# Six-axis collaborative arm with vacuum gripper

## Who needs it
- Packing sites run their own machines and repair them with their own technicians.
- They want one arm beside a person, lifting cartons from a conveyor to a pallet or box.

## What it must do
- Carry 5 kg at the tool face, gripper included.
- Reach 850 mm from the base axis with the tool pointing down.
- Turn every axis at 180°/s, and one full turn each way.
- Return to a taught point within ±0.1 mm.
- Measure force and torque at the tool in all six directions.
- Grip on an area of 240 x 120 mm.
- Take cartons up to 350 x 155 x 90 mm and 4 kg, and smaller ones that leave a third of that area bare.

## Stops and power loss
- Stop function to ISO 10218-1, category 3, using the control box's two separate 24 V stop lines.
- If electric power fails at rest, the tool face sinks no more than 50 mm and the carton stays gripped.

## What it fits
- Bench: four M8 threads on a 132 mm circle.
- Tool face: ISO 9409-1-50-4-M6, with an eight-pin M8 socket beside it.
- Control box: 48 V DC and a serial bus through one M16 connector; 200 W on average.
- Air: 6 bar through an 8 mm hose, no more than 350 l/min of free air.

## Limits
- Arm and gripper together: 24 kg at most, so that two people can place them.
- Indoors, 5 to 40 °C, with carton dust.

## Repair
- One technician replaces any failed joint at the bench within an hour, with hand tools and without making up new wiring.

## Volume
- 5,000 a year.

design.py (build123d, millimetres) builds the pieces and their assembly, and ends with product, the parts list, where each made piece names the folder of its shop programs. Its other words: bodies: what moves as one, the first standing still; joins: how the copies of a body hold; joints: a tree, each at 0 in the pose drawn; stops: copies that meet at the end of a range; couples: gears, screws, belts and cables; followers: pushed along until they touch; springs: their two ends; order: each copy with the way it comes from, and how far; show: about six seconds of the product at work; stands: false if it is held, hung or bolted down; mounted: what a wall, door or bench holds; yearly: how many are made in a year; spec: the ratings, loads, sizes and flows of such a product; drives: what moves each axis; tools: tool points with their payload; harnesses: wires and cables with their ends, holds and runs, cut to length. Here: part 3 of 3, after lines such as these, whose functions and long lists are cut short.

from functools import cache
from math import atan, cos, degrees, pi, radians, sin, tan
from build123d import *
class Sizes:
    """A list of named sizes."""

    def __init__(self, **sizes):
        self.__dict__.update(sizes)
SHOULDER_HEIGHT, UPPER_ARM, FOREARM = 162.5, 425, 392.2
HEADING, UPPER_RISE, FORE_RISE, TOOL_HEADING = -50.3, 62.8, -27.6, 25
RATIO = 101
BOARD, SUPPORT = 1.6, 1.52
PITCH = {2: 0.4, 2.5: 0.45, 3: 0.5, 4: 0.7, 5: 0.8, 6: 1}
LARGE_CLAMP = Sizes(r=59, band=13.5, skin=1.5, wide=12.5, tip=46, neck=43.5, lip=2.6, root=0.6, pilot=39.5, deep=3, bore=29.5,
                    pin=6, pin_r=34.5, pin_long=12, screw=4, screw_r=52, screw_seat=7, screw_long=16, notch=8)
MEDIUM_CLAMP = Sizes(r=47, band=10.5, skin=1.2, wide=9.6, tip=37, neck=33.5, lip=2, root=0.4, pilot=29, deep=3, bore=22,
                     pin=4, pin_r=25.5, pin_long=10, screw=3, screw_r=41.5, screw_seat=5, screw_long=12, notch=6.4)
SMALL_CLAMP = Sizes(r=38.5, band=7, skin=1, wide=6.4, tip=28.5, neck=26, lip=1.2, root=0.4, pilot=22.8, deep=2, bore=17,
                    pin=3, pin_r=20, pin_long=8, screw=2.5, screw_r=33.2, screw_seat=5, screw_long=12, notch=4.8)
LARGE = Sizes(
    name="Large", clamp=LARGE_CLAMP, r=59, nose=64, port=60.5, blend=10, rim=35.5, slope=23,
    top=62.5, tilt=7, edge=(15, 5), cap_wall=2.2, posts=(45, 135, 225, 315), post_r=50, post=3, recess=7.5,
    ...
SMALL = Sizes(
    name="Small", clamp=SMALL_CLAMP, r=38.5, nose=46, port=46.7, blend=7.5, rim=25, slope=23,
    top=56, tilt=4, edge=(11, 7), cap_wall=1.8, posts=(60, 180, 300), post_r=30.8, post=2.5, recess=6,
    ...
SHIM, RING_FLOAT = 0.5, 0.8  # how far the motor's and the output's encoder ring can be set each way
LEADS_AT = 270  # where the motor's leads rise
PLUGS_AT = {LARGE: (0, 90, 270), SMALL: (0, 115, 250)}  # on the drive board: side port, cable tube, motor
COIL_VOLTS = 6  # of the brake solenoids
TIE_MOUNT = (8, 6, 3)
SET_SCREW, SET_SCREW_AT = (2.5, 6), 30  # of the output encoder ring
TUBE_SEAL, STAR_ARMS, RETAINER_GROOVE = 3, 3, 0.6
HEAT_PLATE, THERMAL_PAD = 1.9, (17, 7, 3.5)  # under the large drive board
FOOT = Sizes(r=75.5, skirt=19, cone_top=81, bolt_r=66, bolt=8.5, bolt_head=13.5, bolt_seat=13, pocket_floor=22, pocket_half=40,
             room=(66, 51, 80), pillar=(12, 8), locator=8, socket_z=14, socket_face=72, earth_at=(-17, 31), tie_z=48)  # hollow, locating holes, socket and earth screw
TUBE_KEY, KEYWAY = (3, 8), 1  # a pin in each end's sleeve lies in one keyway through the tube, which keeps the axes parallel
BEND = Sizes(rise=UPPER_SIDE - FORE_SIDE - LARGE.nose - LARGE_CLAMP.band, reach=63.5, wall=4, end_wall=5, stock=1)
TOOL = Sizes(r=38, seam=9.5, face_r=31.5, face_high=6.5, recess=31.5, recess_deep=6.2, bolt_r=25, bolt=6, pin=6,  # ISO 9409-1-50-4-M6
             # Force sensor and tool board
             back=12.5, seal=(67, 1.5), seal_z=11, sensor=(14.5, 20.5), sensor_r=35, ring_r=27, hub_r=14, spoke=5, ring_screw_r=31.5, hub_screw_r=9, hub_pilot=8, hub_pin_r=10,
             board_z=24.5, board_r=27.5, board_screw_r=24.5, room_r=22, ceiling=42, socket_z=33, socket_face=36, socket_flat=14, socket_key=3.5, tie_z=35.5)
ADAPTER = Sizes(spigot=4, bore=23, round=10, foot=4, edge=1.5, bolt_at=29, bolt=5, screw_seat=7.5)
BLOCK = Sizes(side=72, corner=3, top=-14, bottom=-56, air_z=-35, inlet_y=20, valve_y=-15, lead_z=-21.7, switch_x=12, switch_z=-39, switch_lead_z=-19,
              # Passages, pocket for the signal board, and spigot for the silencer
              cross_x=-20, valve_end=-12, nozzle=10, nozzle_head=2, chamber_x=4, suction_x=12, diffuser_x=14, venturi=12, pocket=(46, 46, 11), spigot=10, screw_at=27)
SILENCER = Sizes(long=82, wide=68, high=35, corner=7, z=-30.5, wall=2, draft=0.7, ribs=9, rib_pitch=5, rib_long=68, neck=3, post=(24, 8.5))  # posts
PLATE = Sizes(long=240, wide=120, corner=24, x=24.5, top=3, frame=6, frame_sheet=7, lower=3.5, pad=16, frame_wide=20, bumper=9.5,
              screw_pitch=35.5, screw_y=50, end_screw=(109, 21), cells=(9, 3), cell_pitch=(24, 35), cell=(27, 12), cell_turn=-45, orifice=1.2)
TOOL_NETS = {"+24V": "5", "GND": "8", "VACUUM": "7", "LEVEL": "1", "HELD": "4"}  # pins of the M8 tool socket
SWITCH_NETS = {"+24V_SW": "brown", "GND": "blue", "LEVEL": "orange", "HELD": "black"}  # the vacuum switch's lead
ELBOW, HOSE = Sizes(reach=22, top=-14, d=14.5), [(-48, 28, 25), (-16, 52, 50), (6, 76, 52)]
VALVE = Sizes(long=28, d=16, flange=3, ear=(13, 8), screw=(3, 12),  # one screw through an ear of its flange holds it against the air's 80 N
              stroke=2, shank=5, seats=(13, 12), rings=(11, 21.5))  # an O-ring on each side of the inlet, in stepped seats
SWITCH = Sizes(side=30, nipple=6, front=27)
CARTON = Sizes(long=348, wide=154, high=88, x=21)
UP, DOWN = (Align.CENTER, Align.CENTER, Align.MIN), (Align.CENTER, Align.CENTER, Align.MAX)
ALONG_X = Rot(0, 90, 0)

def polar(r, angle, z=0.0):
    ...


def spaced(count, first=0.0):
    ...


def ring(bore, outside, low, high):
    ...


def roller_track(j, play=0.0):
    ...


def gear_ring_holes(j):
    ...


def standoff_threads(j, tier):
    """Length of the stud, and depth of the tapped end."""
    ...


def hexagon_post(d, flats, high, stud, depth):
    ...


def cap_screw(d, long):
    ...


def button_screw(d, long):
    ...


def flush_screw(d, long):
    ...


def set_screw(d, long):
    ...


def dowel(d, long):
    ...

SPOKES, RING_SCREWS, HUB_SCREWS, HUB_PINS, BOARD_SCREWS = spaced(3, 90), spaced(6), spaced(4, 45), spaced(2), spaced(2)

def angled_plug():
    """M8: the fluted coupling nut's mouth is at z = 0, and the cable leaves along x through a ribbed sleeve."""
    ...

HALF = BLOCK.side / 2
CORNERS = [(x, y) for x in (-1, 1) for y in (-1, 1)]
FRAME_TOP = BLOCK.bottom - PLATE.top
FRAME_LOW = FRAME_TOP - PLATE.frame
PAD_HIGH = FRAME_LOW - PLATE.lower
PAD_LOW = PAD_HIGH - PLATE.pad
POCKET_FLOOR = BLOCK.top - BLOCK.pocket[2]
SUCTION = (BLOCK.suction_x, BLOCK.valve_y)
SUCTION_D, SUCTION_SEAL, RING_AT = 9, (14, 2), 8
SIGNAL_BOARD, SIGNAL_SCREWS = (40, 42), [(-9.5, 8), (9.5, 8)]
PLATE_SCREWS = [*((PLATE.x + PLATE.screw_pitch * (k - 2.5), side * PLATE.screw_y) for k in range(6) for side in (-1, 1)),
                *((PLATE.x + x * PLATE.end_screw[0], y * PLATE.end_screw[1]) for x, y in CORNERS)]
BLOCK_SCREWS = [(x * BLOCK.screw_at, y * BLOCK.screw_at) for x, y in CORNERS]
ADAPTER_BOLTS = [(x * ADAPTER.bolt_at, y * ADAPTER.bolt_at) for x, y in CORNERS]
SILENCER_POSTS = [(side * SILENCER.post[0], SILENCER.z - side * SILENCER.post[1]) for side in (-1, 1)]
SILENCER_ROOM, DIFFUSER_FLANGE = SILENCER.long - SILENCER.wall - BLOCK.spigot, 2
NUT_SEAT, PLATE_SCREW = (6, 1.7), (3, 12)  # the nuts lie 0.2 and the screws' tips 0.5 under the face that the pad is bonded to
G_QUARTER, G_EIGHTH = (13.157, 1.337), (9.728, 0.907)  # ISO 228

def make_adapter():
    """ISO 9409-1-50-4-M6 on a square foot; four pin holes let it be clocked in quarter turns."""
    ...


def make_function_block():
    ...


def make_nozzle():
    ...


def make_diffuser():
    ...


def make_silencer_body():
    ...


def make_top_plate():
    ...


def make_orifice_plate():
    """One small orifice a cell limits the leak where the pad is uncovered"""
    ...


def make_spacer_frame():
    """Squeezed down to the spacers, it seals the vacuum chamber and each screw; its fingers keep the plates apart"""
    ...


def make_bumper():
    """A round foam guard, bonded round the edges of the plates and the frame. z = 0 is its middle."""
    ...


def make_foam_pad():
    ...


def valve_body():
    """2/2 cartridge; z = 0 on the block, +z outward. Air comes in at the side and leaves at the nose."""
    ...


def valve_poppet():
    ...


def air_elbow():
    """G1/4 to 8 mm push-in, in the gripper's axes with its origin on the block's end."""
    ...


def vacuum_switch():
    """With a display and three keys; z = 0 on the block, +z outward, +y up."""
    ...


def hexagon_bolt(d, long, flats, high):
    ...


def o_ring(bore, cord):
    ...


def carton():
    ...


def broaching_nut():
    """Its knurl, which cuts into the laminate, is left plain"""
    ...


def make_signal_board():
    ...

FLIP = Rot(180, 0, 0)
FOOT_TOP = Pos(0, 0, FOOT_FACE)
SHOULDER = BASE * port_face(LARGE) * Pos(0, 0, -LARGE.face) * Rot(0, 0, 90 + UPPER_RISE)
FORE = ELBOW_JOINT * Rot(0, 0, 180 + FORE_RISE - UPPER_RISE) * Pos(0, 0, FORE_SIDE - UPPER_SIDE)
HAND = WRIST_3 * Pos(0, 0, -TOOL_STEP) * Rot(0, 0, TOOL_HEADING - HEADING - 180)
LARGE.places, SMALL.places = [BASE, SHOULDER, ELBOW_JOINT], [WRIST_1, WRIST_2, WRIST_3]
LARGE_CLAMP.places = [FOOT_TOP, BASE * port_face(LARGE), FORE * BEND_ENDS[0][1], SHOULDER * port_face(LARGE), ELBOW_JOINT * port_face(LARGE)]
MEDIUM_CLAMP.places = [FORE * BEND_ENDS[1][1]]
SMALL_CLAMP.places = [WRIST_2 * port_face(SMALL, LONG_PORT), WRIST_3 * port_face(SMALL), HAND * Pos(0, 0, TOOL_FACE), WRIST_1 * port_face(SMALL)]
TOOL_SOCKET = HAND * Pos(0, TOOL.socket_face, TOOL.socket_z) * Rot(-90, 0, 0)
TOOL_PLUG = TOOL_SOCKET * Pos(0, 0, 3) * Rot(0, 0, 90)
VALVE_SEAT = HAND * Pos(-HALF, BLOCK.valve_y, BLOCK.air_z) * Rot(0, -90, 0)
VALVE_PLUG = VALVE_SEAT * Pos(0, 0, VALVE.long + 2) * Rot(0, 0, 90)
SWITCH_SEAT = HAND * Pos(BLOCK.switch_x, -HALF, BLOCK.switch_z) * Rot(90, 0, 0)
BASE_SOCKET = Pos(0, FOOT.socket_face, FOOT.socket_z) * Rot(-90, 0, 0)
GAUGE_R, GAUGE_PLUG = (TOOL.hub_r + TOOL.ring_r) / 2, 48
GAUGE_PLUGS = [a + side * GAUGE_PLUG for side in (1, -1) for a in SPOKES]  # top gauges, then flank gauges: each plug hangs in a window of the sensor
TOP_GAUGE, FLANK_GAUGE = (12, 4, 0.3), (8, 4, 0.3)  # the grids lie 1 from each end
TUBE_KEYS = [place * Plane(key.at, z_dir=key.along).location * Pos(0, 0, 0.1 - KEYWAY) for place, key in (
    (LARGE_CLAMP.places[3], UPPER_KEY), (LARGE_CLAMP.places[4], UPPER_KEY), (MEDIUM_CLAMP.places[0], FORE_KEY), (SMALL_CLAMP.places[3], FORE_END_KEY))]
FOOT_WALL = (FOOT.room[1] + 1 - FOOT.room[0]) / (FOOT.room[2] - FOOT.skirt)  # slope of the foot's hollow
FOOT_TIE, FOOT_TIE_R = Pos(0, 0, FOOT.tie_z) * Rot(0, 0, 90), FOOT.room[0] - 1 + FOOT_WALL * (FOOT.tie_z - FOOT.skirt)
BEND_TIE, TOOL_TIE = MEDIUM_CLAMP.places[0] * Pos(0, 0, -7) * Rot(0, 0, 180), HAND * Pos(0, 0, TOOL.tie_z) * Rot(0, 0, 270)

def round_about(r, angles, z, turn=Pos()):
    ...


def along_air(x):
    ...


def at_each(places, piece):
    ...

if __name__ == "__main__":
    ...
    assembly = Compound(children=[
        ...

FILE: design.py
        *at_each(HAND * round_about(GAUGE_R, SPOKES, sum(TOOL.sensor) / 2, Pos(0, -TOOL.spoke / 2) * Rot(90, 0, 0)), Box(*FLANK_GAUGE, align=UP)),  # Flank gauge
        *at_each(HAND * round_about(TOOL.ring_screw_r, RING_SCREWS, TOOL.sensor[0], FLIP), button_screw(3, 12)),  # Sensor screw
        *at_each(HAND * round_about(TOOL.hub_screw_r, HUB_SCREWS, TOOL.recess_deep + 4, FLIP), cap_screw(4, 10)),  # Hub screw
        *at_each(HAND * round_about(TOOL.board_screw_r, BOARD_SCREWS, TOOL.board_z, FLIP), cap_screw(2, 6)),  # Tool board screw
        *at_each(HAND * round_about(TOOL.hub_pin_r, HUB_PINS, TOOL.sensor[0] - 4), dowel(4, 8)),  # Hub dowel
        HAND * make_adapter(),  # Adapter-1
        HAND * Pos(0, TOOL.bolt_r, -6) * dowel(TOOL.pin, 12),  # Tool dowel-1
        *at_each(HAND * round_about(TOOL.bolt_r, spaced(4, 45), -ADAPTER.screw_seat, FLIP), cap_screw(TOOL.bolt, 14)),  # Tool screw
        HAND * make_function_block(),  # Function block-1
        *at_each([HAND * Pos(*at, -ADAPTER.round) for at in ADAPTER_BOLTS], hexagon_bolt(ADAPTER.bolt, 12, 8, 3.5)),  # Corner bolt
        *at_each([HAND * Pos(*at, BLOCK.top) for at in ADAPTER_BOLTS], ring(5, 6, -9, 0)),  # Corner insert
        *at_each([HAND * Pos(*at, BLOCK.bottom) * FLIP for at in BLOCK_SCREWS], ring(4, 5, -8, 0)),  # Block insert
        *at_each([HAND * Pos(*at, FRAME_TOP) * FLIP for at in BLOCK_SCREWS], button_screw(4, 10)),  # Block screw
        HAND * Pos(*SUCTION, BLOCK.bottom + 0.4 * SUCTION_SEAL[1]) * o_ring(*SUCTION_SEAL),  # Suction seal-1
        HAND * Pos(BLOCK.cross_x, HALF, BLOCK.air_z) * Rot(-90, 0, 0) * set_screw(5, 10),  # Blanking screw-1
        along_air(BLOCK.valve_end) * make_nozzle(),  # Nozzle-1
        along_air(BLOCK.valve_end + RING_AT) * o_ring(BLOCK.nozzle - 2.8, 1.5),  # Nozzle seal-1
        along_air(BLOCK.diffuser_x + RING_AT) * o_ring(BLOCK.venturi - 2.8, 1.5),  # Diffuser seal-1
        along_air(BLOCK.diffuser_x) * make_diffuser(),  # Diffuser-1
        along_air(HALF + BLOCK.spigot) * ring(14, 20, DIFFUSER_FLANGE - 0.5, SILENCER_ROOM + 0.5),  # Silencer liner-1
        HAND * make_silencer_body(),  # Silencer body-1
        *at_each([HAND * Pos(HALF + BLOCK.spigot, *at) * ALONG_X for at in SILENCER_POSTS], hexagon_post(4, 7, SILENCER_ROOM, 8, 8)),  # Silencer post
        *at_each([HAND * Pos(HALF + SILENCER.long, *at) * ALONG_X for at in SILENCER_POSTS], button_screw(4, 8)),  # Silencer screw
        VALVE_SEAT * valve_body(),  # Valve-1
        VALVE_SEAT * valve_poppet(),  # Valve poppet-1
        VALVE_SEAT * Pos(0, VALVE.ear[0], VALVE.flange) * cap_screw(*VALVE.screw),  # Valve screw-1
        VALVE_SEAT * Pos(0, 0, -VALVE.rings[0]) * o_ring(VALVE.seats[0] - 2.8, 1.5),  # Valve seal-1
        VALVE_SEAT * Pos(0, 0, -VALVE.rings[1]) * o_ring(VALVE.seats[1] - 2.8, 1.5),  # Valve nose seal-1
        *at_each([TOOL_PLUG, VALVE_PLUG], angled_plug()),  # Angled plug
        HAND * Pos(-HALF, BLOCK.inlet_y, BLOCK.air_z) * air_elbow(),  # Air elbow-1
        SWITCH_SEAT * vacuum_switch(),  # Vacuum switch-1
        HAND * Pos(0, 0, POCKET_FLOOR) * make_signal_board(),  # Signal board-1
        *at_each([HAND * Pos(*at, POCKET_FLOOR + BOARD) for at in SIGNAL_SCREWS], button_screw(2.5, 6)),  # Signal board screw
        HAND * Pos(0, 0, FRAME_TOP) * make_top_plate(),  # Top plate-1
        HAND * Pos(0, 0, (FRAME_LOW + FRAME_TOP - PLATE.frame_sheet) / 2) * make_spacer_frame(),  # Spacer frame-1
        *at_each([HAND * Pos(*at, FRAME_LOW) for at in PLATE_SCREWS], ring(3.2, 6, 0, PLATE.frame)),  # Plate spacer
        HAND * Pos(0, 0, PAD_HIGH) * make_orifice_plate(),  # Orifice plate-1
        *at_each([HAND * Pos(*at, BLOCK.bottom) for at in PLATE_SCREWS], flush_screw(*PLATE_SCREW)),  # Plate screw
        *at_each([HAND * Pos(*at, PAD_HIGH + NUT_SEAT[1]) * FLIP for at in PLATE_SCREWS], broaching_nut()),  # Plate nut
        HAND * Pos(0, 0, (BLOCK.bottom + PAD_HIGH) / 2) * make_bumper(),  # Bumper-1
        HAND * Pos(0, 0, PAD_LOW) * make_foam_pad(),  # Foam pad-1
        HAND * Pos(CARTON.x, 0, PAD_LOW) * carton(),  # Carton-1
    ])


# ---------------------------------------------------------------- Pieces
GREY, BLUE, BRIGHT, BLACK = "#7d8082 paint", "#8fadd3 plastic", "aluminium", "black rubber"


def made(material, finish, *names, **more):
    return {n: {"folder": n.lower().replace(" ", "_"), "material": material, "finish": finish, **more} for n in names}


def bought(name, finish, material, grams, **more):
    return {"bought": name, "finish": finish, "material": material, "grams": grams, **more}


def thread(d, start, end, male=True, pitch=None):
    return {"male": male, "d": d, "pitch": pitch or PITCH[d], "from": list(start), "to": list(end)}


def joint_pieces(j, gear, motor, bearing, tube_bearing, grams):
    n, reducer = j.name, f"high-torque hat-type strain wave reducer SHG-{gear}-100-2SO with crossed roller bearing, {j.gear_d} x {j.gear_long}, {RATIO}:1, drilled to order"
    coil = f"push solenoid {j.solenoid[0]} x {j.solenoid[1]} x {j.solenoid[2]} with solder pins, coil {COIL_VOLTS} V {j.coil_watts} W, for pull-in at 24 V"
    steady = f"sealed ball bearing {tube_bearing}, {j.steady[0]} x {j.steady[2]} x {j.steady[3]}"
    tracks = f"nonius magnet ring {j.encoder_d}, {j.pole_pairs} and {j.pole_pairs - 1} pole pairs, on a steel"
    posts = {}
    for tier, name in enumerate(("board", "support", "cap")):
        (stud, depth), high = standoff_threads(j, tier), j.standoffs[tier]
        posts[f"{n} {name} standoff"] = bought(f"hexagon standoff M{j.post} x {high}, male-female", "nickel", "steel" if tier or not j.heat_plate else "brass", round(high * j.post / 17, 1), threads=[
            thread(j.post, (0, 0, 0), (0, 0, -stud)), thread(j.post, (0, 0, high), (0, 0, high - depth), False)])
    return {
        **made("PC-ABS", BLUE, f"{n} cap"), **made("foam", "grey rubber", f"{n} gasket"), **made("FR4", "green plastic", f"{n} drive board"),
        **made("aluminium 7075-T6", BRIGHT, f"{n} output flange"), **made("stainless steel 304", "stainless steel", f"{n} cable tube"),
        **made("alloy steel 42CrMo4", "steel", f"{n} motor shaft", f"{n} brake pin"), **made("aluminium A380", BRIGHT, f"{n} end shield"),
        **made("free-cutting steel 11SMnPb30", "steel", f"{n} brake hub"), **made("spring steel", "blackened steel", f"{n} brake star", f"{n} brake spring"),
        **made("aluminium 5052-H32", BRIGHT, f"{n} cable support"), **posts,
        f"{n} flexspline": bought(reducer, "steel", "steel", grams[0]),
        f"{n} gear ring": bought(reducer, "steel", "steel", grams[1], threads=[thread(h.d, h.at, h.at + h.along * h.depth, False) for h in gear_ring_holes(j)]),
        f"{n} wave generator": bought(reducer, "steel", "steel", grams[2]),
        f"{n} stator": bought(motor, "copper", "steel", grams[3]), f"{n} rotor": bought(motor, "nickel", "steel", grams[4]),
        f"{n} solenoid": bought(coil, "zinc steel", "steel", grams[5]), f"{n} plunger": bought(coil, "steel", "steel", round(j.core ** 2 / 13, 1)),
        f"{n} motor encoder ring": bought(f"{tracks} back, bore {j.journal}", "blackened steel", "steel", grams[6]),
        f"{n} output encoder ring": bought(f"{tracks} hub, bore {j.tube[0]} H6", "blackened steel", "steel", grams[7],
                                            threads=[thread(SET_SCREW[0], (j.tube[0] / 2 + SET_SCREW[1], 0, 0), (j.tube[0] / 2, 0, 0), False)]),
        f"{n} encoder shim": bought(f"shim ring DIN 988 {j.journal} x {j.shim_d} x {SHIM}, thickness chosen at assembly", "steel", "steel", round(j.shim_d ** 2 / 660, 1)),
        f"{n} encoder screw": {"bought": "ISO4026 M{}x{}".format(*SET_SCREW)},
        f"{n} wire bush": bought("flanged plastic bush {} x {} x {}".format(*j.bush), "dark grey plastic", "PA6", j.bush[0] ** 2 / 400),
        f"{n} output seal": bought(f"rotary lip seal {j.gear_out} x {j.gear_d + 1} x {j.seal} NBR, made to order", BLACK, "rubber NBR", j.seal ** 2 - 6),
        f"{n} shaft seal": bought(f"rotary lip seal {j.journal} x {j.shaft_seal} x {j.seal} NBR", BLACK, "rubber NBR", j.seal - 2),
        f"{n} tube seal": bought(f"rotary lip seal {j.tube[0]} x {j.steady[2]} x {TUBE_SEAL} NBR", BLACK, "rubber NBR", j.tube[0] / 20),
        f"{n} tube bearing inner ring": bought(steady, "steel", "steel", round(j.tube[0] ** 2 / 180, 1)),
        f"{n} tube bearing outer ring": bought(steady, "steel", "steel", round(j.tube[0] ** 2 / 100, 1)),
        f"{n} preload washer": bought(f"wave spring washer for a {j.bearing_d} mm bearing, 20 to 30 N", "blackened steel", "spring steel", round(j.bearing_d ** 2 / 2700, 1), flexible=True),
        f"{n} retaining ring": bought(f"snap ring for bores SB {j.bearing_d} x {j.retainer[0]}", "blackened steel", "spring steel", round(j.bearing_d * j.retainer[0] / 22, 1), flexible=True),
        f"{n} disc spring": bought("disc spring {} x {} x {}, {} N as fitted, made to order".format(*j.disc, j.disc_load), "blackened steel", "spring steel", grams[8], flexible=True),
        f"{n} snap ring": bought(f"circlip DIN 471 {j.star_bore} x {j.snap_t}", "blackened steel", "spring steel", round(j.groove * j.snap_wide * j.snap_t / 37, 1), flexible=True),
        f"{n} tie mount": bought("adhesive cable tie mount {} x {} x {}, for a {:.0f} mm bore".format(*TIE_MOUNT, 2 * (j.r - j.wall)), "white plastic", "PA6", 0.1),
        f"{n} grommet": bought(f"split cable grommet, {j.bundle} mm bore", BLACK, "rubber EPDM", 0.3),
        f"{n} bearing inner ring": {"bought": f"BEARING {bearing}"}, f"{n} bearing outer ring": {"bought": f"BEARING {bearing}"},
        # Gear, flange and clamp screws are class 12.9, and every screw and standoff has threadlocker
        f"{n} gear screw": {"bought": "ISO4762 M{}x{}".format(*j.gear_screw)}, f"{n} flange screw": {"bought": "ISO4762 M{}x{}".format(*j.out_screw)},
        f"{n} cap screw": {"bought": f"ISO7380 M{j.post}x{j.cap_screw}", "finish": "zinc steel"}}  # a sealing screw, with an O-ring under its head


def clamp_pieces(n, c):
    return {**made("aluminium 7075-T6", BRIGHT, f"{n} clamp"), **made("rubber NBR", BLACK, f"{n} flat ring"),
            f"{n} clamp screw": {"bought": f"ISO4762 M{c.screw}x{c.screw_long}"}, f"{n} dowel": {"bought": f"ISO2338 {c.pin}x{c.pin_long}"}}


VALVE_UNIT = "2/2 solenoid cartridge valve, 16 mm with a flange, normally open, 24 V 1 W, with lamp and M8 plug"  # without power the vacuum stays on
pieces = {
    **made("aluminium A356", BRIGHT, "Foot"), **made("aluminium A356", GREY, "Elbow bend", "Long housing"), **made("aluminium A380", GREY, "Large housing", "Small housing"),
    **made("aluminium 6061-T6", BRIGHT, "Upper tube", "Upper flare", "Forearm tube", "Forearm flare", "Forearm end", "Tool housing", "Tool flange", "Adapter"),
    **made("aluminium 7075-T6", BRIGHT, "Sensor body"), **made("FR4", "green plastic", "Tool board", "Signal board"),
    **joint_pieces(LARGE, 25, "frameless brushless motor 82 x 23, 48 V, 1.6 Nm, 2.2 at peak, 3030 rpm", 6805, 6702, (630, 530, 150, 545, 210, 17, 19, 36, 2.4)),

    **joint_pieces(SMALL, 14, "frameless brushless motor 50 x 12.5, 48 V, 0.2 Nm, 0.4 at peak, 3030 rpm", 6802, "MR128", (235, 135, 40, 135, 38, 9, 5, 15, 1.1)),
    **clamp_pieces("Large", LARGE_CLAMP), **clamp_pieces("Medium", MEDIUM_CLAMP), **clamp_pieces("Small", SMALL_CLAMP),
    **made("acetal (POM)", "#b4b5b8 plastic", "Function block"), **made("PA6-GF30", "#c8c9cc plastic", "Silencer body"), **made("brass C360", "brass", "Nozzle", "Diffuser"),
    **made("phenolic laminate", "#1b1b1b plastic", "Top plate", "Orifice plate"), **made("rubber EPDM", BLACK, "Spacer frame"), **made("foam", BLACK, "Bumper", "Foam pad"),
    **made("aluminium 5052-H32", BRIGHT, "Large heat plate"),
    "Large thermal pad": bought("thermal gap pad {} x {} x {}, 6 W/mK, adhesive on one side".format(*THERMAL_PAD), "grey rubber", "silicone", 1.3),
    "Large board spacer": bought(f"round spacer 3.2 x 6 x {LARGE.heat_plate - HEAT_PLATE:.0f}", BRIGHT, "aluminium", 0.2),
    "Foot tie mount": bought("adhesive cable tie mount {} x {} x {}, for a {:.0f} mm bore".format(*TIE_MOUNT, 2 * FOOT_TIE_R), "white plastic", "PA6", 0.1),
    "Bore tie mount": bought("adhesive cable tie mount {} x {} x {}, for a {} mm bore".format(*TIE_MOUNT, 2 * MEDIUM_CLAMP.bore), "white plastic", "PA6", 0.1),
    "Base socket": bought("panel socket M16, 6 poles and earth, 60 V 15 A, with potted leads", "black plastic", "brass", 25, threads=[thread(16, (0, 0, 0), (0, 0, -10), pitch=1.5)]),
    "Tool socket": bought("panel socket M8, 8 poles, plain shank with a flat, with leads", "nickel", "brass", 5, threads=[thread(8, (0, 0, 2), (0, 0, 9), pitch=1)]),
    "Angled plug": bought("angled M8 cable plug", "black plastic", "TPU", 4, threads=[thread(8, (0, 0, 0), (0, 0, 6), False, 1)]),
    **{name: bought(f"foil strain gauge, full bridge 1 kOhm for double bending, grids {size[0] - 2} apart, with leads", "copper", "polyimide", 0.02)
       for name, size in (("Strain gauge", TOP_GAUGE), ("Flank gauge", FLANK_GAUGE))},
    "Valve": bought(VALVE_UNIT, "#3a3a3c paint", "aluminium", 30, threads=[thread(8, (0, 0, VALVE.long), (0, 0, VALVE.long + 8), pitch=1)]),
    "Valve poppet": bought(VALVE_UNIT, "steel", "stainless steel", 5),
    "Air elbow": bought("swivel push-in elbow G1/4 for 8 mm tube", "black plastic", "PBT", 22, threads=[thread(G_QUARTER[0], (0, 0, 0), (8, 0, 0), pitch=G_QUARTER[1])]),
    "Vacuum switch": bought("vacuum switch with display on a G1/8 swivel nipple, 24 V, 1 to 5 V and PNP outputs", "#c8c9cc plastic", "PBT", 45,
                            threads=[thread(G_EIGHTH[0], (0, 0, 0), (0, 0, -7), pitch=G_EIGHTH[1])]),
    "Plate nut": bought("knurled broaching nut M3 for laminates", "zinc steel", "steel", 0.3, threads=[thread(3, (0, 0, -1.5), (0, 0, 1.5), False)]),
    "Plate spacer": bought(f"round spacer 3.2 x 6 x {PLATE.frame}", BRIGHT, "aluminium", 0.4),
    "Silencer post": bought(f"hexagon standoff M4 x {SILENCER_ROOM}, male-female", BRIGHT, "aluminium", 8,
                            threads=[thread(4, (0, 0, 0), (0, 0, -8)), thread(4, (0, 0, SILENCER_ROOM), (0, 0, SILENCER_ROOM - 8), False)]),
    "Silencer liner": bought("PET felt silencer sleeve 14 x 20", "white felt", "felt", 3),
    "Carton": bought("carton 348 x 154 x 88", "#d9c3aa paint", "card", 130, prop=True),
    # Hub and block screws have an O-ring under the head; the blanking screw, the elbow and the switch are set in thread sealant
    **{name: {"bought": size} for name, size in {
        "Flange seal": "ORING 67x1.5", "Suction seal": "ORING 14x2", "Sensor screw": "ISO7380 M3x12", "Hub screw": "ISO4762 M4x10", "Tool board screw": "ISO4762 M2x6",
        "Tool dowel": "ISO2338 6x12", "Hub dowel": "ISO2338 4x8", "Tool screw": "ISO4762 M6x14", "Corner bolt": "ISO4017 M5x12", "Corner insert": "INSERT M5x9", "Block insert": "INSERT M4x8",
        "Block screw": "ISO7380 M4x10", "Blanking screw": "ISO4026 M5x10", "Silencer screw": "ISO7380 M4x8", "Signal board screw": "ISO7380 M2.5x6",
        "Nozzle seal": "ORING 7x1.5", "Diffuser seal": "ORING 9x1.5", "Valve seal": "ORING 10x1.5", "Valve nose seal": "ORING 9x1.5",
        "Earth screw": "ISO4762 M4x8", "Socket screw": "ISO4026 M3x8", "Valve screw": "ISO4762 M{}x{}".format(*VALVE.screw), "Tube key": "ISO2338 {}x{}".format(*TUBE_KEY)}.items()},
    "Plate screw": {"bought": "ISO10642 M{}x{}".format(*PLATE_SCREW), "finish": "zinc steel"}}


# ---------------------------------------------------------------- Bodies, joints and drives
def copies(name, count, lot=1):
    """The lot-th set of so many copies."""
    return [f"{name}-{count * (lot - 1) + k + 1}" for k in range(count)]


def point(place, *at):
    return [round(v, 3) for v in (place * Pos(*at)).position]


def way(place, *toward):
    return [round(v, 6) for v in (place * Pos(*toward)).position - place.position]


# torque: the motor's, times the ratio, at 78% (large) or 70% (small); the peak is the controller's limit.
# angle: the controller's reading as drawn. The base and shoulder housings turn with their axis; the others stand before it.
AXES = [Sizes(name=name, j=j, k=k, place=j.places[k - 1], housing=shell, case=case, output=output, case_turns=turns, angle=angle, sense=sense, torque=torque)
        for name, j, k, shell, case, output, turns, angle, sense, torque in (
            ("base", LARGE, 1, "Large housing-1", "shoulder link", "foot", True, HEADING + 90, 1, (125, 150)),
            ("shoulder", LARGE, 2, "Large housing-2", "upper arm", "shoulder link", True, -UPPER_RISE, -1, (125, 150)),
            ("elbow", LARGE, 3, "Large housing-3", "upper arm", "forearm", False, UPPER_RISE - FORE_RISE, -1, (125, 150)),
            ("wrist 1", SMALL, 1, "Small housing-1", "forearm", "first wrist link", False, FORE_RISE - 90, -1, (14, 28)),
            ("wrist 2", SMALL, 2, "Long housing-1", "first wrist link", "second wrist link", False, -90, -1, (14, 28)),
            ("wrist 3", SMALL, 3, "Small housing-2", "second wrist link", "tool", False, 90 + HEADING - TOOL_HEADING, -1, (14, 28)))]
CLAMPS = {("Large", 1): "foot", ("Large", 2): "shoulder link", ("Large", 3): "forearm", ("Large", 4): "upper arm", ("Large", 5): "upper arm", ("Medium", 1): "forearm",
          ("Small", 1): "first wrist link", ("Small", 2): "second wrist link", ("Small", 3): "tool", ("Small", 4): "forearm"}


def one(a, piece):
    return f"{a.j.name} {piece}-{a.k}"


def several(a, piece, count):
    return copies(f"{a.j.name} {piece}", count, a.k)


bodies = {
    "foot": ["Foot-1", "Base socket-1", "Earth screw-1", "Foot tie mount-1"], "shoulder link": [], "upper arm": ["Upper tube-1", *copies("Upper flare", 2), *copies("Tube key", 2)],
    "forearm": ["Elbow bend-1", "Forearm flare-1", "Forearm tube-1", "Forearm end-1", *copies("Tube key", 2, 2), "Bore tie mount-1"], "first wrist link": [], "second wrist link": [],
    "tool": [c for count, names in (  # the carton hangs on the pad by vacuum alone
        (1, ("Tool housing", "Sensor body", "Tool flange", "Tool board", "Tool socket", "Flange seal", "Adapter", "Tool dowel", "Function block", "Suction seal",
             "Blanking screw", "Nozzle", "Nozzle seal", "Diffuser", "Diffuser seal", "Silencer liner", "Silencer body", "Valve", "Air elbow", "Vacuum switch", "Signal board", "Top plate", "Spacer frame",
             "Orifice plate", "Bumper", "Foam pad", "Carton", "Socket screw", "Valve screw", "Valve seal", "Valve nose seal")),
        (2, ("Tool board screw", "Hub dowel", "Silencer post", "Silencer screw", "Angled plug", "Signal board screw")), (3, ("Strain gauge", "Flank gauge")), (6, ("Sensor screw",)),
        (4, ("Hub screw", "Tool screw", "Corner bolt", "Corner insert", "Block insert", "Block screw")), (len(PLATE_SCREWS), ("Plate screw", "Plate spacer", "Plate nut")))
        for name in names for c in copies(name, count)] + ["Bore tie mount-2"],
    "poppet": ["Valve poppet-1"]}
for (size, lot), link in CLAMPS.items():
    bodies[link] += [*copies(f"{size} clamp", 2, lot), *copies(f"{size} clamp screw", 2, lot), f"{size} flat ring-{lot}", f"{size} dowel-{lot}"]

joins = [["Upper flare-1", "Upper tube-1", "glue"], ["Upper flare-2", "Upper tube-1", "glue"], ["Forearm flare-1", "Forearm tube-1", "glue"], ["Forearm end-1", "Forearm tube-1", "glue"],
         ["Large dowel-4", "Upper flare-1", "press"], ["Large dowel-5", "Upper flare-2", "press"], ["Medium dowel-1", "Forearm flare-1", "press"],
         ["Small dowel-4", "Forearm end-1", "press"], ["Tool dowel-1", "Adapter-1", "press"], *([pin, "Tool flange-1", "press"] for pin in copies("Hub dowel", 2)),
         ["Bumper-1", "Spacer frame-1", "glue"], ["Foam pad-1", "Orifice plate-1", "glue"],
         *([gauge, "Sensor body-1", "glue"] for gauge in copies("Strain gauge", 3) + copies("Flank gauge", 3)),
         *([key, end, "press"] for key, end in zip(copies("Tube key", 4), (*copies("Upper flare", 2), "Forearm flare-1", "Forearm end-1"))),
         ["Foot tie mount-1", "Foot-1", "glue"], ["Bore tie mount-1", "Elbow bend-1", "glue"], ["Bore tie mount-2", "Tool housing-1", "glue"],
         *([insert, "Function block-1", "press"] for insert in copies("Corner insert", 4) + copies("Block insert", 4)),  # knurled, and pressed in hot
         *([nut, "Orifice plate-1", "press"] for nut in copies("Plate nut", len(PLATE_SCREWS)))]
joints, inner_joints, drives, couples, followers, springs, stops = [], [], [], [], [], [], []
for a in AXES:
    j, posts = a.j, len(a.j.posts)
    rotor_body, pin_body, plunger_body = f"{a.name} rotor", f"{a.name} brake pin", f"{a.name} brake"
    centre, axis, up = point(a.place, 0, 0, roller_track(j)[1][1]), way(a.place, 0, 0, a.sense), way(a.place, 0, 0, 1)
    brake = a.place * Pos(polar(j.brake_r, j.brake_at))
    bodies[a.case] += [a.housing, *(one(a, p) for p in ("cap", "gasket", "flexspline", "output seal", "shaft seal", "stator", "preload washer", "end shield", "brake spring",
                                                        "solenoid", "drive board", "cable support", "grommet", "tie mount", "retaining ring")),
                       *several(a, "gear screw", j.gear_n), *several(a, "bearing outer ring", 2), *several(a, "board standoff", posts),
                       *several(a, "support standoff", posts), *several(a, "cap standoff", 2), *several(a, "cap screw", posts)]
    bodies[a.output] += [*(one(a, p) for p in ("gear ring", "output flange", "cable tube", "wire bush", "output encoder ring", "encoder screw", "tube bearing inner ring")),
                         *several(a, "flange screw", j.out_n)]
    if j.heat_plate:
        bodies[a.case] += [one(a, "heat plate"), *several(a, "thermal pad", 3), *several(a, "board spacer", posts)]
        joins += [[pad, one(a, "heat plate"), "glue"] for pad in several(a, "thermal pad", 3)]
    # The star turns with the rotor by friction alone, and slips when the pin stops it
    bodies[rotor_body] = [*(one(a, p) for p in ("motor shaft", "rotor", "wave generator", "brake hub", "brake star", "disc spring", "snap ring", "encoder shim", "motor encoder ring",
                                                "tube seal", "tube bearing outer ring")), *several(a, "bearing inner ring", 2)]
    bodies[pin_body], bodies[plunger_body] = [one(a, "brake pin")], [one(a, "plunger")]
    on, moves = (a.output, a.case) if a.case_turns else (a.case, a.output)
    # Every joint turns 360 degrees each way; past about 160 at the elbow the arm meets itself, which the controller's limits prevent
    joints.append({"name": a.name, "type": "hinge", "on": on, "moves": moves, "at": centre, "axis": axis, "range": [round(-360 - a.angle, 1), round(360 - a.angle, 1)]})
    inner_joints += [{"name": rotor_body, "type": "hinge", "on": a.case, "moves": rotor_body, "at": point(a.place, 0, 0, j.front), "axis": axis},
                     {"name": plunger_body, "type": "slide", "on": a.case, "moves": plunger_body, "at": point(brake, 0, 0, j.board_top), "axis": up, "range": [0, j.stroke]},
                     {"name": pin_body, "type": "slide", "on": a.case, "moves": pin_body, "at": point(brake, 0, 0, j.deck), "axis": up, "range": [0, j.stroke]}]
    drives += [{"joint": a.name, "by": [one(a, "stator"), one(a, "rotor")], "rated": a.torque[0], "peak": a.torque[1], "speed": 180, "brake": True},
               {"joint": plunger_body, "by": [one(a, "solenoid"), one(a, "plunger")], "rated": j.push[0], "peak": j.push[1], "speed": 100}]
    # With the flexspline fixed, the gear ring turns the same way as the motor
    couples.append({"follows": rotor_body, "drive": a.name, "ratio": -RATIO if a.case_turns else RATIO, "between": [one(a, "wave generator"), one(a, "gear ring")], "unit": True})
    followers.append({"joint": pin_body, "between": [one(a, "brake pin"), one(a, "plunger")], "toward": 1})
    springs.append({"copy": one(a, "brake spring"), "from": [a.case, point(brake, 0, 0, j.pin_end - j.spring[2])], "to": [pin_body, point(brake, 0, 0, j.pin_end)]})
    stops += [{"joint": plunger_body, "at": at, "between": [one(a, "plunger"), one(a, "solenoid")]} for at in (0, j.stroke)]
    joins += [[one(a, "stator"), a.housing, "glue"], [one(a, "tie mount"), a.housing, "glue"],
              [one(a, "output seal"), a.housing, "press"], [one(a, "shaft seal"), a.housing, "press"],
              *([one(a, p), one(a, q), how] for p, q, how in (
                  ("rotor", "motor shaft", "glue"), ("wave generator", "motor shaft", "press"), ("brake hub", "motor shaft", "glue"), ("motor encoder ring", "motor shaft", "glue"),
                  ("cable tube", "output flange", "glue"), ("wire bush", "output flange", "press"), ("dowel", "output flange", "press"), ("solenoid", "drive board", "solder"),
                  ("gasket", "cap", "glue"), ("tube seal", "motor shaft", "press"), ("tube bearing outer ring", "motor shaft", "press"))),
              *([inner, one(a, "motor shaft"), "press"] for inner in several(a, "bearing inner ring", 2))]
inner_joints.append({"name": "valve", "type": "slide", "on": "tool", "moves": "poppet", "at": point(VALVE_SEAT, 0, 0, 0), "axis": way(VALVE_SEAT, 0, 0, -1), "range": [0, VALVE.stroke]})
drives.append({"joint": "valve", "by": ["Valve-1", "Valve poppet-1"], "rated": 10, "peak": 15, "speed": 200})
stops += [{"joint": "valve", "at": at, "between": ["Valve poppet-1", "Valve-1"]} for at in (0, VALVE.stroke)]


# ---------------------------------------------------------------- Order of assembly
def put(what, place, toward=(0, 0, 1), travel=60):
    return {"put": what if isinstance(what, list) else [what], "from": way(place, *toward), "travel": travel}


def group(name, first, *steps):
    return {"group": name, "steps": [{"put": [first]}, *steps]}


BELOW = (0, 0, -1)


def joint_group(a):
    j, posts = a.j, len(a.j.posts)
    front, rear = map(list, zip(several(a, "bearing inner ring", 2), several(a, "bearing outer ring", 2)))

    def steps(toward, *parts):
        return [put(p if isinstance(p, list) else one(a, p), a.place, toward, 3 * j.r) for p in parts]

    def above(*parts):
        return steps((0, 0, 1), *parts)

    cooling = [group(f"{a.name} heat plate", one(a, "heat plate"), *above(several(a, "thermal pad", 3))), *above([f"@{a.name} heat plate"], several(a, "board spacer", posts))]
    return group(
        a.name, a.housing, *above("shaft seal", "preload washer", "stator"),
        group(f"{a.name} shaft", one(a, "motor shaft"), *above("rotor", [one(a, "tube bearing inner ring"), one(a, "tube bearing outer ring")]), *steps(BELOW, front, "tube seal")),
        *above([f"@{a.name} shaft"]), group(f"{a.name} shield", one(a, "end shield"), *steps(BELOW, rear, "retaining ring")),
        *above([f"@{a.name} shield"], several(a, "board standoff", posts)),
        *steps(BELOW, [one(a, "gear ring"), one(a, "flexspline")], several(a, "gear screw", j.gear_n), "wave generator", "output seal"),
        group(f"{a.name} output", one(a, "output flange"), *steps(BELOW, "dowel", "wire bush")),
        *steps(BELOW, [f"@{a.name} output"], several(a, "flange screw", j.out_n)),
        *above("cable tube", "brake spring", "brake pin", "brake hub", "brake star", "disc spring", "snap ring"),
        *(cooling if j.heat_plate else []), *above("encoder shim", "motor encoder ring"),
        group(f"{a.name} board", one(a, "drive board"), *above([one(a, "solenoid"), one(a, "plunger")])),
        *above([f"@{a.name} board"], several(a, "support standoff", posts), "output encoder ring"), put(one(a, "encoder screw"), a.place * j.encoder, (1, 0, 0), 10),
        *above("tie mount", "cable support", several(a, "cap standoff", 2), "grommet"))


def clamp_up(size, c, lot):
    place = c.places[lot - 1]
    return [put(copy, place, (0, side, 0), c.r + 10) for name in ("clamp", "clamp screw") for copy, side in zip(copies(f"{size} {name}", 2, lot), (1, -1))]


def bond_end(end, dowel_copy, k, place):
    return [group(f"tube end {k}", end, put(dowel_copy, place, BELOW), put(f"Tube key-{k}", TUBE_KEYS[k - 1], BELOW, 20)), put(f"@tube end {k}", place, BELOW)]


def close_up(a):
    return [group(f"{a.name} cap", one(a, "cap"), put(one(a, "gasket"), a.place, BELOW)),
            *(put(what, a.place, travel=70) for what in (f"@{a.name} cap", several(a, "cap screw", len(a.j.posts))))]


def mount(what, size, c, lot, side=1):
    return [put(what, c.places[lot - 1], (0, 0, side), 40), *clamp_up(size, c, lot)]


order = [
    group("foot", "Foot-1", put("Base socket-1", BASE_SOCKET), put("Foot tie mount-1", FOOT_TOP, BELOW), put("Earth screw-1", FOOT_TOP, BELOW, 90)), {"put": ["@foot"]},
    joint_group(AXES[0]), *mount("@base", "Large", LARGE_CLAMP, 1),
    joint_group(AXES[1]), *mount("@shoulder", "Large", LARGE_CLAMP, 2),
    group("upper tube", "Upper tube-1", *(step for k in (1, 2) for step in bond_end(f"Upper flare-{k}", f"Large dowel-{k + 3}", k, LARGE_CLAMP.places[k + 2]))),
    *mount("@upper tube", "Large", LARGE_CLAMP, 4),
    joint_group(AXES[2]), *mount("@elbow", "Large", LARGE_CLAMP, 5, -1),
    *mount("Elbow bend-1", "Large", LARGE_CLAMP, 3, -1), put("Bore tie mount-1", BEND_TIE),
    group("forearm tube", "Forearm tube-1", *bond_end("Forearm flare-1", "Medium dowel-1", 3, MEDIUM_CLAMP.places[0]),
          *bond_end("Forearm end-1", "Small dowel-4", 4, SMALL_CLAMP.places[3])),
    *mount("@forearm tube", "Medium", MEDIUM_CLAMP, 1),
    joint_group(AXES[3]), *mount("@wrist 1", "Small", SMALL_CLAMP, 4, -1),
    joint_group(AXES[4]), *mount("@wrist 2", "Small", SMALL_CLAMP, 1, -1),
    joint_group(AXES[5]), *mount("@wrist 3", "Small", SMALL_CLAMP, 2, -1),
    *mount("Tool housing-1", "Small", SMALL_CLAMP, 3, -1), put("Tool socket-1", TOOL_SOCKET), put("Socket screw-1", HAND, BELOW), put("Bore tie mount-2", HAND, BELOW),
    put("Tool board-1", HAND, BELOW), put(copies("Tool board screw", 2), HAND, BELOW),
    group("sensor", "Sensor body-1", put(copies("Strain gauge", 3), HAND), put(copies("Flank gauge", 3), HAND)),
    *(put(what, HAND, BELOW) for what in ("@sensor", copies("Sensor screw", 6))),
    group("flange", "Tool flange-1", put("Flange seal-1", HAND), put(copies("Hub dowel", 2), HAND)), *(put(what, HAND, BELOW) for what in ("@flange", copies("Hub screw", 4))),
    *(step for a in AXES for step in close_up(a)),
    {"put": [f"{size} flat ring-{lot}" for size, lot in CLAMPS], "in_place": "opened"},
    group("adapter", "Adapter-1", put("Tool dowel-1", HAND)), put("@adapter", HAND, BELOW), put(copies("Tool screw", 4), HAND, BELOW),
    group("gripper", "Function block-1", put(copies("Corner insert", 4), HAND), put(copies("Block insert", 4), HAND, BELOW), put("Blanking screw-1", HAND, (0, 1, 0)),
          group("nozzle", "Nozzle-1", put("Nozzle seal-1", HAND, (1, 0, 0))), put("@nozzle", VALVE_SEAT), group("diffuser", "Diffuser-1", put("Diffuser seal-1", VALVE_SEAT)),
          *(put(what, HAND, (1, 0, 0), 100) for what in ("@diffuser", copies("Silencer post", 2), "Silencer liner-1", "Silencer body-1", copies("Silencer screw", 2))),
          put("Air elbow-1", VALVE_SEAT),
          {"group": "valve", "steps": [{"put": ["Valve-1", "Valve poppet-1"]}, put("Valve seal-1", VALVE_SEAT, BELOW), put("Valve nose seal-1", VALVE_SEAT, BELOW)]},
          put("@valve", VALVE_SEAT), put("Valve screw-1", VALVE_SEAT), put("Angled plug-2", VALVE_SEAT),
          put("Signal board-1", HAND), put(copies("Signal board screw", 2), HAND),
          *(put(what, HAND, BELOW) for what in ("Suction seal-1", "Top plate-1", copies("Block screw", 4), "Spacer frame-1", copies("Plate spacer", len(PLATE_SCREWS)))),
          group("orifice plate", "Orifice plate-1", put(copies("Plate nut", len(PLATE_SCREWS)), HAND, BELOW)), put("@orifice plate", HAND, BELOW),
          put(copies("Plate screw", len(PLATE_SCREWS)), HAND, travel=17), put("Vacuum switch-1", SWITCH_SEAT), put("Bumper-1", HAND, BELOW), put("Foam pad-1", HAND, BELOW)),
    put("@gripper", HAND, BELOW),
    *({"put": [bolt], "path": [way(HAND, 0, 0, 12.5), way(HAND, 60 * x, 60 * y, 0)]} for bolt, (x, y) in zip(copies("Corner bolt", 4), CORNERS)),
    put("Angled plug-1", TOOL_SOCKET), put("Carton-1", HAND, BELOW)]


# ---------------------------------------------------------------- Wiring
# 48 V    in at the base socket, 4.2 A (12 A for seconds) behind the control box's contactor and 5 A breaker, chained from board to board with both RUN lines and the RS-485 pair.
#         It passes each board unfused, in AWG22 or more and contacts of 6 A or more. The three wrists at their rating and the tool take 4.4 A, and 8.3 A while all speed up.
#         F1 guards only its own board: 4 A slow on a wrist (2.6 A at its peak), 1 A on the tool board.
# Stop    two channels of 24 V, each from its own safety output of the box, and each alone takes the torque off and lets every brake pin rise.
#         RUN_A, 1.5 A, is the only feed of the gate drivers and the solenoids. RUN_B, 3 mA, enables the buffer that all gate and brake signals pass.
#         Each board reads both levels and the buffer's enable. The box drops each line for 0.3 ms in turn, so a short to 48 V or between them shows while running.
#         At a stop the motors slow the arm, both lines drop, and then the contactor cuts the 48 V; it does so at once if any board reports a line wrong, or nothing.
# Earth   from the base socket to the foot. The tool housing is tied to 0 V, which is earthed in the box.
# 12 V    on each drive board from RUN_A, 15 mA, for the gate drivers.    5 V   from 48 V by a 100 V converter, 0.2 A, for the encoders and the 3.3 V regulators.
# 3.3 V   for logic; the gauges and their converter have a low-noise regulator of their own, 25 mA.
# 24 V    on the tool board from 48 V, 0.6 A, off until its controller turns it on, through the tool socket and the gripper's lead to the valve and the vacuum switch.
# Motors: the bridge of their own joint's board, J3, motor leads.         Brakes: at X1; Q7 pulls each in with 24 V for 0.1 s, in turn, and then pulses it down to 4.5 V.
# Encoders: read by U1 (output) and U2 (motor) on that board.             Strain gauges: U3 of the tool board, J3 to J8, gauge leads.
# Valve: the tool board's short-proof switch shuts it, by pin 7.          Vacuum switch: J3 of the signal board, pins 1 and 4, inputs of the tool board.
BUS = {"+48V": "red", "GND": "black", "RUN_A": "orange", "BUS_A": "white", "BUS_B": "blue", "RUN_B": "yellow"}
TOOL_BUS = [net for net in BUS if not net.startswith("RUN")]


def points(place, *corners):
    return [point(place, *at) for at in corners]


def socket_of(board, ref, **more):
    return {"board": board, "ref": ref, **more}


def end_on(copy, by, place, at, out, row=(1, 0, 0), **more):
    return {"on": copy, "by": by, "at": point(place, *at), "out": way(place, *out), "row": way(place, *row), **more}


def bus_wires(gauge, signal, amps, nets=BUS):
    """The two bus wires are twisted as a pair, but drawn loose like the others"""
    return [[net, f"in.{list(BUS).index(net) + 1}", f"out.{pin}", f"AWG{gauge if pin < 3 else signal} PTFE flex {BUS[net]}", {"+48V": amps, "GND": amps, "RUN_A": 0.3}.get(net, 0.05)]
            for pin, net in enumerate(nets, 1)]


def to_port(a):
    """From J1 over the board's edge, down beside the stator, and out by the window."""
    j, lane = a.j, (a.j.notch_r + a.j.r - a.j.wall) / 2 - 0.5
    return points(a.place, (j.notch_r - 3.5, 0, j.support_top + j.loop - 3), (lane, 0, j.support_z), (lane, 0, j.board_z), (lane, 0, j.star_z), (j.r, 0, j.window[1] / 6))


def from_grommet(a):
    """From the grommet over to J2."""
    return points(a.place, polar(a.j.r / 4.5, PLUGS_AT[a.j][1], a.j.support_top + a.j.loop))


def up_the_tube(a):
    return points(a.place, (0, 0, a.j.face - a.j.clamp.deep), (0, 0, a.j.web[0]), (0, 0, a.j.tube_top))


def grommet_hold(a):
    return {"grommet": {"by": one(a, "grommet"), "at": point(a.place, 0, 0, a.j.support_z + SUPPORT / 2), "along": way(a.place, 0, 0, 1)}}


def plug_of(a, ref, **more):
    """J1's plug passes the notch and the window, so a joint unplugs; J2's goes on after the wires are threaded."""
    return socket_of(one(a, "drive board"), ref, fitted_in_place=ref == "J2", keyed="neither plug reaches the other's socket", **more)


def tie(a, **more):
    """On the housing's wall, it relieves J1 and keeps the wires off the board's edge and the brake star."""
    j = a.j
    return {a.name: {"tie": one(a, "tie mount"), "at": point(a.place, j.r - j.wall - TIE_MOUNT[2] - j.bundle / 2 - 0.4, 0, j.tie_z), "along": way(a.place, -0.2, 0, 1), **more}}


def wall_tie(mount, place, r, j, along, **more):
    return {"wall": {"tie": mount, "at": point(place, r - TIE_MOUNT[2] - j.bundle / 2 - 0.4, 0, 0), "along": way(place, *along), **more}}


def through_joint(a, near, laid, far_end, holds, runs, way_in, twisting, wires):
    """Loose wires twist in this joint's cable tube, between the last of these holds and the grommet."""
    return {"name": f"{a.name.capitalize()} harness", "after": laid, "ends": {"out" if near == "in" else "in": far_end, near: plug_of(a, "J2")},
            "holds": {**holds, **grommet_hold(a)}, "wires": wires,
            "runs": [*runs, [list(holds)[-1], twisting, *way_in, *up_the_tube(a), "grommet"], ["grommet", TAILS[a.j][1], *from_grommet(a), near]]}


def to_neighbour(a, b, twisting, wires, wall=None, sleeved=None):
    """Threaded, housed and tested with its joint on the bench; its other plug goes to J1 of joint b as the two are clamped."""
    near, far, clamped = ("in", "out", f"@{b.name}") if AXES.index(b) > AXES.index(a) else ("out", "in", f"@{a.name}")
    runs, way_in = [[far, TAILS[b.j][0], to_port(b)[0], b.name]], to_port(b)[3:]
    if wall:
        runs.append({"via": [b.name, sleeved, *way_in, point(FORE, FOREARM / 2, 0, 0), "wall"], "cover": "braid"})
        way_in = points(FORE, (BEND.reach / 3, 0, BEND.rise / 2.2))
    return through_joint(a, near, one(a, "grommet"), plug_of(b, "J1", after=clamped), {**tie(b, after=clamped), **(wall or {})}, runs, way_in, twisting, wires)


def along_link(name, a, b, between, length, wires):
    """Sleeved through the tube."""
    return {"name": name, "after": f"@{b.name}", "ends": {"in": plug_of(a, "J1"), "out": plug_of(b, "J1")}, "holds": {**tie(a), **tie(b)},
            "runs": [["in", TAILS[a.j][0], to_port(a)[0], a.name], ["out", TAILS[b.j][0], to_port(b)[0], b.name],
                     {"via": [a.name, length, *to_port(a)[3:], *between, *to_port(b)[:2:-1], b.name], "cover": "braid"}], "wires": wires}


def motor_leads(a):
    j, place = a.j, a.place * Rot(0, 0, LEADS_AT)
    lane, (gauge, amps, length) = (j.notch_r + j.r - j.wall) / 2 - 0.5, MOTOR_LEADS[j]
    return {"name": f"{a.name.capitalize()} motor leads", "after": one(a, "stator"),
            "ends": {"motor": end_on(one(a, "stator"), "lead", place, (j.stator_d / 2 - 2.2, 0, j.iron[1] + j.winding / 2), (1, 0, 0), (0, 1, 0)), "drive": socket_of(one(a, "drive board"), "J3", after=f"@{a.name} board")},
            "runs": [["motor", length, *points(place, (lane, 0, j.shield_top), (lane, 0, j.board_z), (lane, 0, j.support_z),
                                               polar(j.notch_r - 4, (PLUGS_AT[j][2] - LEADS_AT) / 2, j.support_top + j.loop - 2)), "drive"]],
            "wires": [[net, f"motor.{pin}", f"drive.{pin}", f"AWG{gauge} PTFE {colour}", amps] for pin, (net, colour) in enumerate(zip("UVW", ("yellow", "green", "blue")), 1)]}


def gauge_leads(k):
    spoke, top = HAND * Rot(0, 0, SPOKES[k % 3]), k < 3
    side, start = (1, (GAUGE_R, 2, TOOL.sensor[1] + 0.6)) if top else (-1, (GAUGE_R, -TOOL.spoke / 2 - FLANK_GAUGE[2], sum(TOOL.sensor) / 2))
    return {"name": f"Gauge {k + 1} leads", "after": "@sensor",
            "ends": {"gauge": end_on(f"{'Strain' if top else 'Flank'} gauge-{k % 3 + 1}", "lead", spoke, start, (0, side, 0)),
                     "board": socket_of("Tool board-1", f"J{k + 3}", keyed="numbered on plug and board")},
            "runs": [["gauge", 26 if top else 22, *points(spoke, polar(GAUGE_R, side * GAUGE_PLUG / 2, start[2] - 3), polar(GAUGE_R, side * GAUGE_PLUG, TOOL.sensor[0] - 0.5)), "board"]],
            "wires": [[net, f"gauge.{pin}", f"board.{pin}", f"AWG32 PTFE {colour}", 0.004]
                      for pin, (net, colour) in enumerate((("+3V3A", "red"), (f"P{k + 1}", "green"), (f"N{k + 1}", "white"), ("GND", "black")), 1)]}


def potted(at, along):
    return {"entry": {"by": "glue", "on": "Function block-1", "at": point(HAND, *at, BLOCK.lead_z), "along": way(HAND, *along)}}


MOTOR_LEADS = {LARGE: (18, 9.5, 76), SMALL: (22, 2, 65)}  # AWG, amperes, length
TAILS = {LARGE: (29, 45), SMALL: (24, 30)}  # from J1 to its tie, and from J2 to the grommet
M8_COLOURS = {"1": "white", "4": "yellow", "5": "grey", "7": "blue", "8": "red"}
PLUG_TAIL = ((20, 0, 13.5), (1, 0, 0), (0, 1, 0))
A1, A2, A3, A4, A5, A6 = AXES
harnesses = [
    *map(motor_leads, AXES),
    {"name": "Earth lead", "after": "Earth screw-1", "wires": [["PE", "socket.1", "foot.1", "AWG18 PTFE green-yellow"]],
     "ends": {"socket": end_on("Base socket-1", "lead", BASE_SOCKET, (-5.5, 0, -10), BELOW), "foot": end_on("Earth screw-1", "ring M4", Pos(), (*FOOT.earth_at, FOOT.room[2]), (-0.6, -0.8, 0), BELOW)},
     "runs": [["socket", 110, [-15, 35, FOOT.socket_z + 5], [-30, 12, FOOT.room[2] - 20], "foot"]]},
    through_joint(A1, "out", "@base", end_on("Base socket-1", "lead", BASE_SOCKET, (0, 0, -10), BELOW), wall_tie("Foot tie mount-1", FOOT_TIE, FOOT_TIE_R, LARGE, (FOOT_WALL, 0, 1)),
                  [["in", 42, "wall"]], [[0, 30, FOOT.room[2] - 14], [0, 4, FOOT.room[2] - 6]], 200, bus_wires(20, 22, 5)),
    to_neighbour(A2, A1, 171, bus_wires(20, 22, 5)),
    along_link("Upper arm harness", A2, A3, points(SHOULDER, (UPPER_ARM / 2, 0, 0)), 408, bus_wires(20, 22, 5)),
    to_neighbour(A3, A4, 210, bus_wires(20, 22, 4.4), wall_tie("Bore tie mount-1", BEND_TIE, MEDIUM_CLAMP.bore, LARGE, BELOW, after="Bore tie mount-1"), 338),
    to_neighbour(A4, A5, 167, bus_wires(22, 26, 3.1)),
    to_neighbour(A5, A6, 136, bus_wires(22, 26, 1.8)),
    through_joint(A6, "in", one(A6, "grommet"), socket_of("Tool board-1", "J1"),
                  wall_tie("Bore tie mount-2", TOOL_TIE, TOOL.room_r, SMALL, (0, -1, 0), after="Bore tie mount-2"),
                  [["wall", 70, *points(HAND, (-16, -6, TOOL.tie_z), (-13, 10, TOOL.tie_z + 2), (-4, 5, TOOL.ceiling - 2)), "out"]],
                  points(HAND, (9, -11, TOOL.tie_z), (4, -3, TOOL.tie_z + 3)), 131, bus_wires(22, 26, 0.4, TOOL_BUS)),
    {"name": "Tool socket leads", "after": "Tool socket-1",
     "ends": {"socket": end_on("Tool socket-1", "lead", TOOL_SOCKET, (0, 0, -8), BELOW), "board": socket_of("Tool board-1", "J2")},
     "runs": [["socket", 58, *points(HAND, (0, TOOL.room_r - 2, TOOL.socket_z), (12, 12, TOOL.socket_z + 1), (14, 2, TOOL.socket_z + 3), (6, 4, TOOL.socket_z + 5)), "board"]],
     "wires": [[net, f"socket.{pin}", f"board.{k}", f"AWG30 PTFE {M8_COLOURS[pin]}", 0.6 if k < 3 else 0.1] for k, (net, pin) in enumerate(TOOL_NETS.items(), 1)]},
    *map(gauge_leads, range(len(GAUGE_PLUGS))),
    {"name": "Gripper lead", "after": "Signal board screw-2", "holds": potted((0, BLOCK.pocket[1] / 2), (0, 1, 0)),
     "ends": {"plug": end_on("Tool socket-1", "M8 8", TOOL_PLUG, *PLUG_TAIL, drawn="Angled plug-1", after="Angled plug-1"), "board": socket_of("Signal board-1", "J1", fitted_in_place=True)},
     "runs": [["plug", 150, *points(HAND, (14, HALF + 20, -10), (32, HALF + 38, -20), (14, HALF + 48, -24), (0, HALF + 22, BLOCK.lead_z)), "entry", 15.2, "board"]],
     "cables": [{"kind": "5x0.14 PUR cable", "d": 4.2, "from": "plug", "to": "board",
                 "cores": [[net, pin, str(k), M8_COLOURS[pin], 0.1] for k, (net, pin) in enumerate(TOOL_NETS.items(), 1)]}]},
    {"name": "Valve lead", "after": "Signal board screw-2", "holds": potted((-BLOCK.pocket[0] / 2, BLOCK.valve_y), (1, 0, 0)),
     "ends": {"plug": end_on("Valve-1", "M8 3", VALVE_PLUG, *PLUG_TAIL, drawn="Angled plug-2"), "board": socket_of("Signal board-1", "J2", fitted_in_place=True)},
     "runs": [["plug", 116, *points(VALVE_SEAT, (12, 33, 47), (25, 22, 46), (21, 5, 33), (14.5, 0, 14)), "entry", 15.1, "board"]],
     "cables": [{"kind": "2x0.14 PUR cable", "d": 3.2, "from": "plug", "to": "board", "cores": [["VACUUM", "4", "1", "black", 0.05], ["GND", "3", "2", "blue", 0.05]]}]},
    {"name": "Vacuum switch leads", "after": "Vacuum switch-1",
     "ends": {"switch": end_on("Vacuum switch-1", "lead", HAND, (BLOCK.switch_x, -HALF - SWITCH.nipple - 3, BLOCK.switch_z + SWITCH.side / 2), (0, 0, 1)), "board": socket_of("Signal board-1", "J3", fitted_in_place=True)},
     "runs": [{"via": ["switch", 44, *points(HAND, *((BLOCK.switch_x, y, BLOCK.switch_lead_z) for y in (-HALF, -BLOCK.pocket[1] / 2))), "board"], "cover": "sleeve"}],
     "wires": [[net, f"switch.{pin}", f"board.{pin}", f"AWG30 PTFE {colour}", 0.1] for pin, (net, colour) in enumerate(SWITCH_NETS.items(), 1)]},
    {"name": "Air hose", "after": "Angled plug-1",  # the user straps it along the arm to the air supply; it ends behind the wrist
     "ends": {"elbow": end_on("Air elbow-1", "fitting", HAND, (-HALF - ELBOW.reach, BLOCK.inlet_y, ELBOW.top), (0, 0, 1)),
              "supply": {"by": "open", "body": "tool", "at": point(HAND, *HOSE[-1]), "out": way(HAND, -0.6, -0.8, 0)}},
     "runs": [["elbow", 128, *points(HAND, *HOSE[:-1]), "supply"]], "cables": [{"kind": "clear PU hose 8x6", "d": 8, "from": "elbow", "to": "supply"}]}]
product = {
    "name": "Six-axis collaborative arm with vacuum gripper",
    "yearly": 5000,
    "pieces": pieces, "bodies": bodies, "joins": joins, "joints": joints + inner_joints, "stops": stops,
    "couples": couples, "followers": followers, "springs": springs, "drives": drives, "harnesses": harnesses, "order": order,
    "tools": [{"on": "Tool flange-1", "at": point(HAND, 0, 0, 0), "payload_kg": 5}],  # the gripper's 1 kg counts toward it
    "stands": False, "mounted": ["Foot-1"],
    "show": [{"move": {"shoulder": -22, "elbow": -12, "wrist 1": -34}, "seconds": 1.2},
             {"move": {"base": 60, "wrist 3": 45}, "seconds": 1},
             {"move": {"base": 110, "shoulder": 6, "elbow": 5, "wrist 1": 11, "wrist 3": 90}, "seconds": 1.4},
             {"move": {"valve": VALVE.stroke}, "seconds": 0.3}, {"move": {"valve": 0}, "seconds": 0.3},
             {"move": {"base": 55, "shoulder": -22, "elbow": -12, "wrist 1": -34, "wrist 2": -15, "wrist 3": 0}, "seconds": 1.2},
             {"move": {"base": 0, "shoulder": 0, "elbow": 0, "wrist 1": 0, "wrist 2": 0}, "seconds": 1.2}],
    "spec": {"grams": 20600 + 1000, "volts": 48, "watts": 200,
             "mates": [["Foot-1", "PCD 132"], ["Tool flange-1", "PCD 50"]],
             "flows": [{"of": "air", "bar": 6, "in": point(HAND, -HALF - ELBOW.reach, BLOCK.inlet_y, ELBOW.top - 2),
                        "out": point(along_air(BLOCK.suction_x - 1), 0, 0, 0), "open": {"valve": 0}, "shut": {"valve": VALVE.stroke}, "bore": 2}]},
}
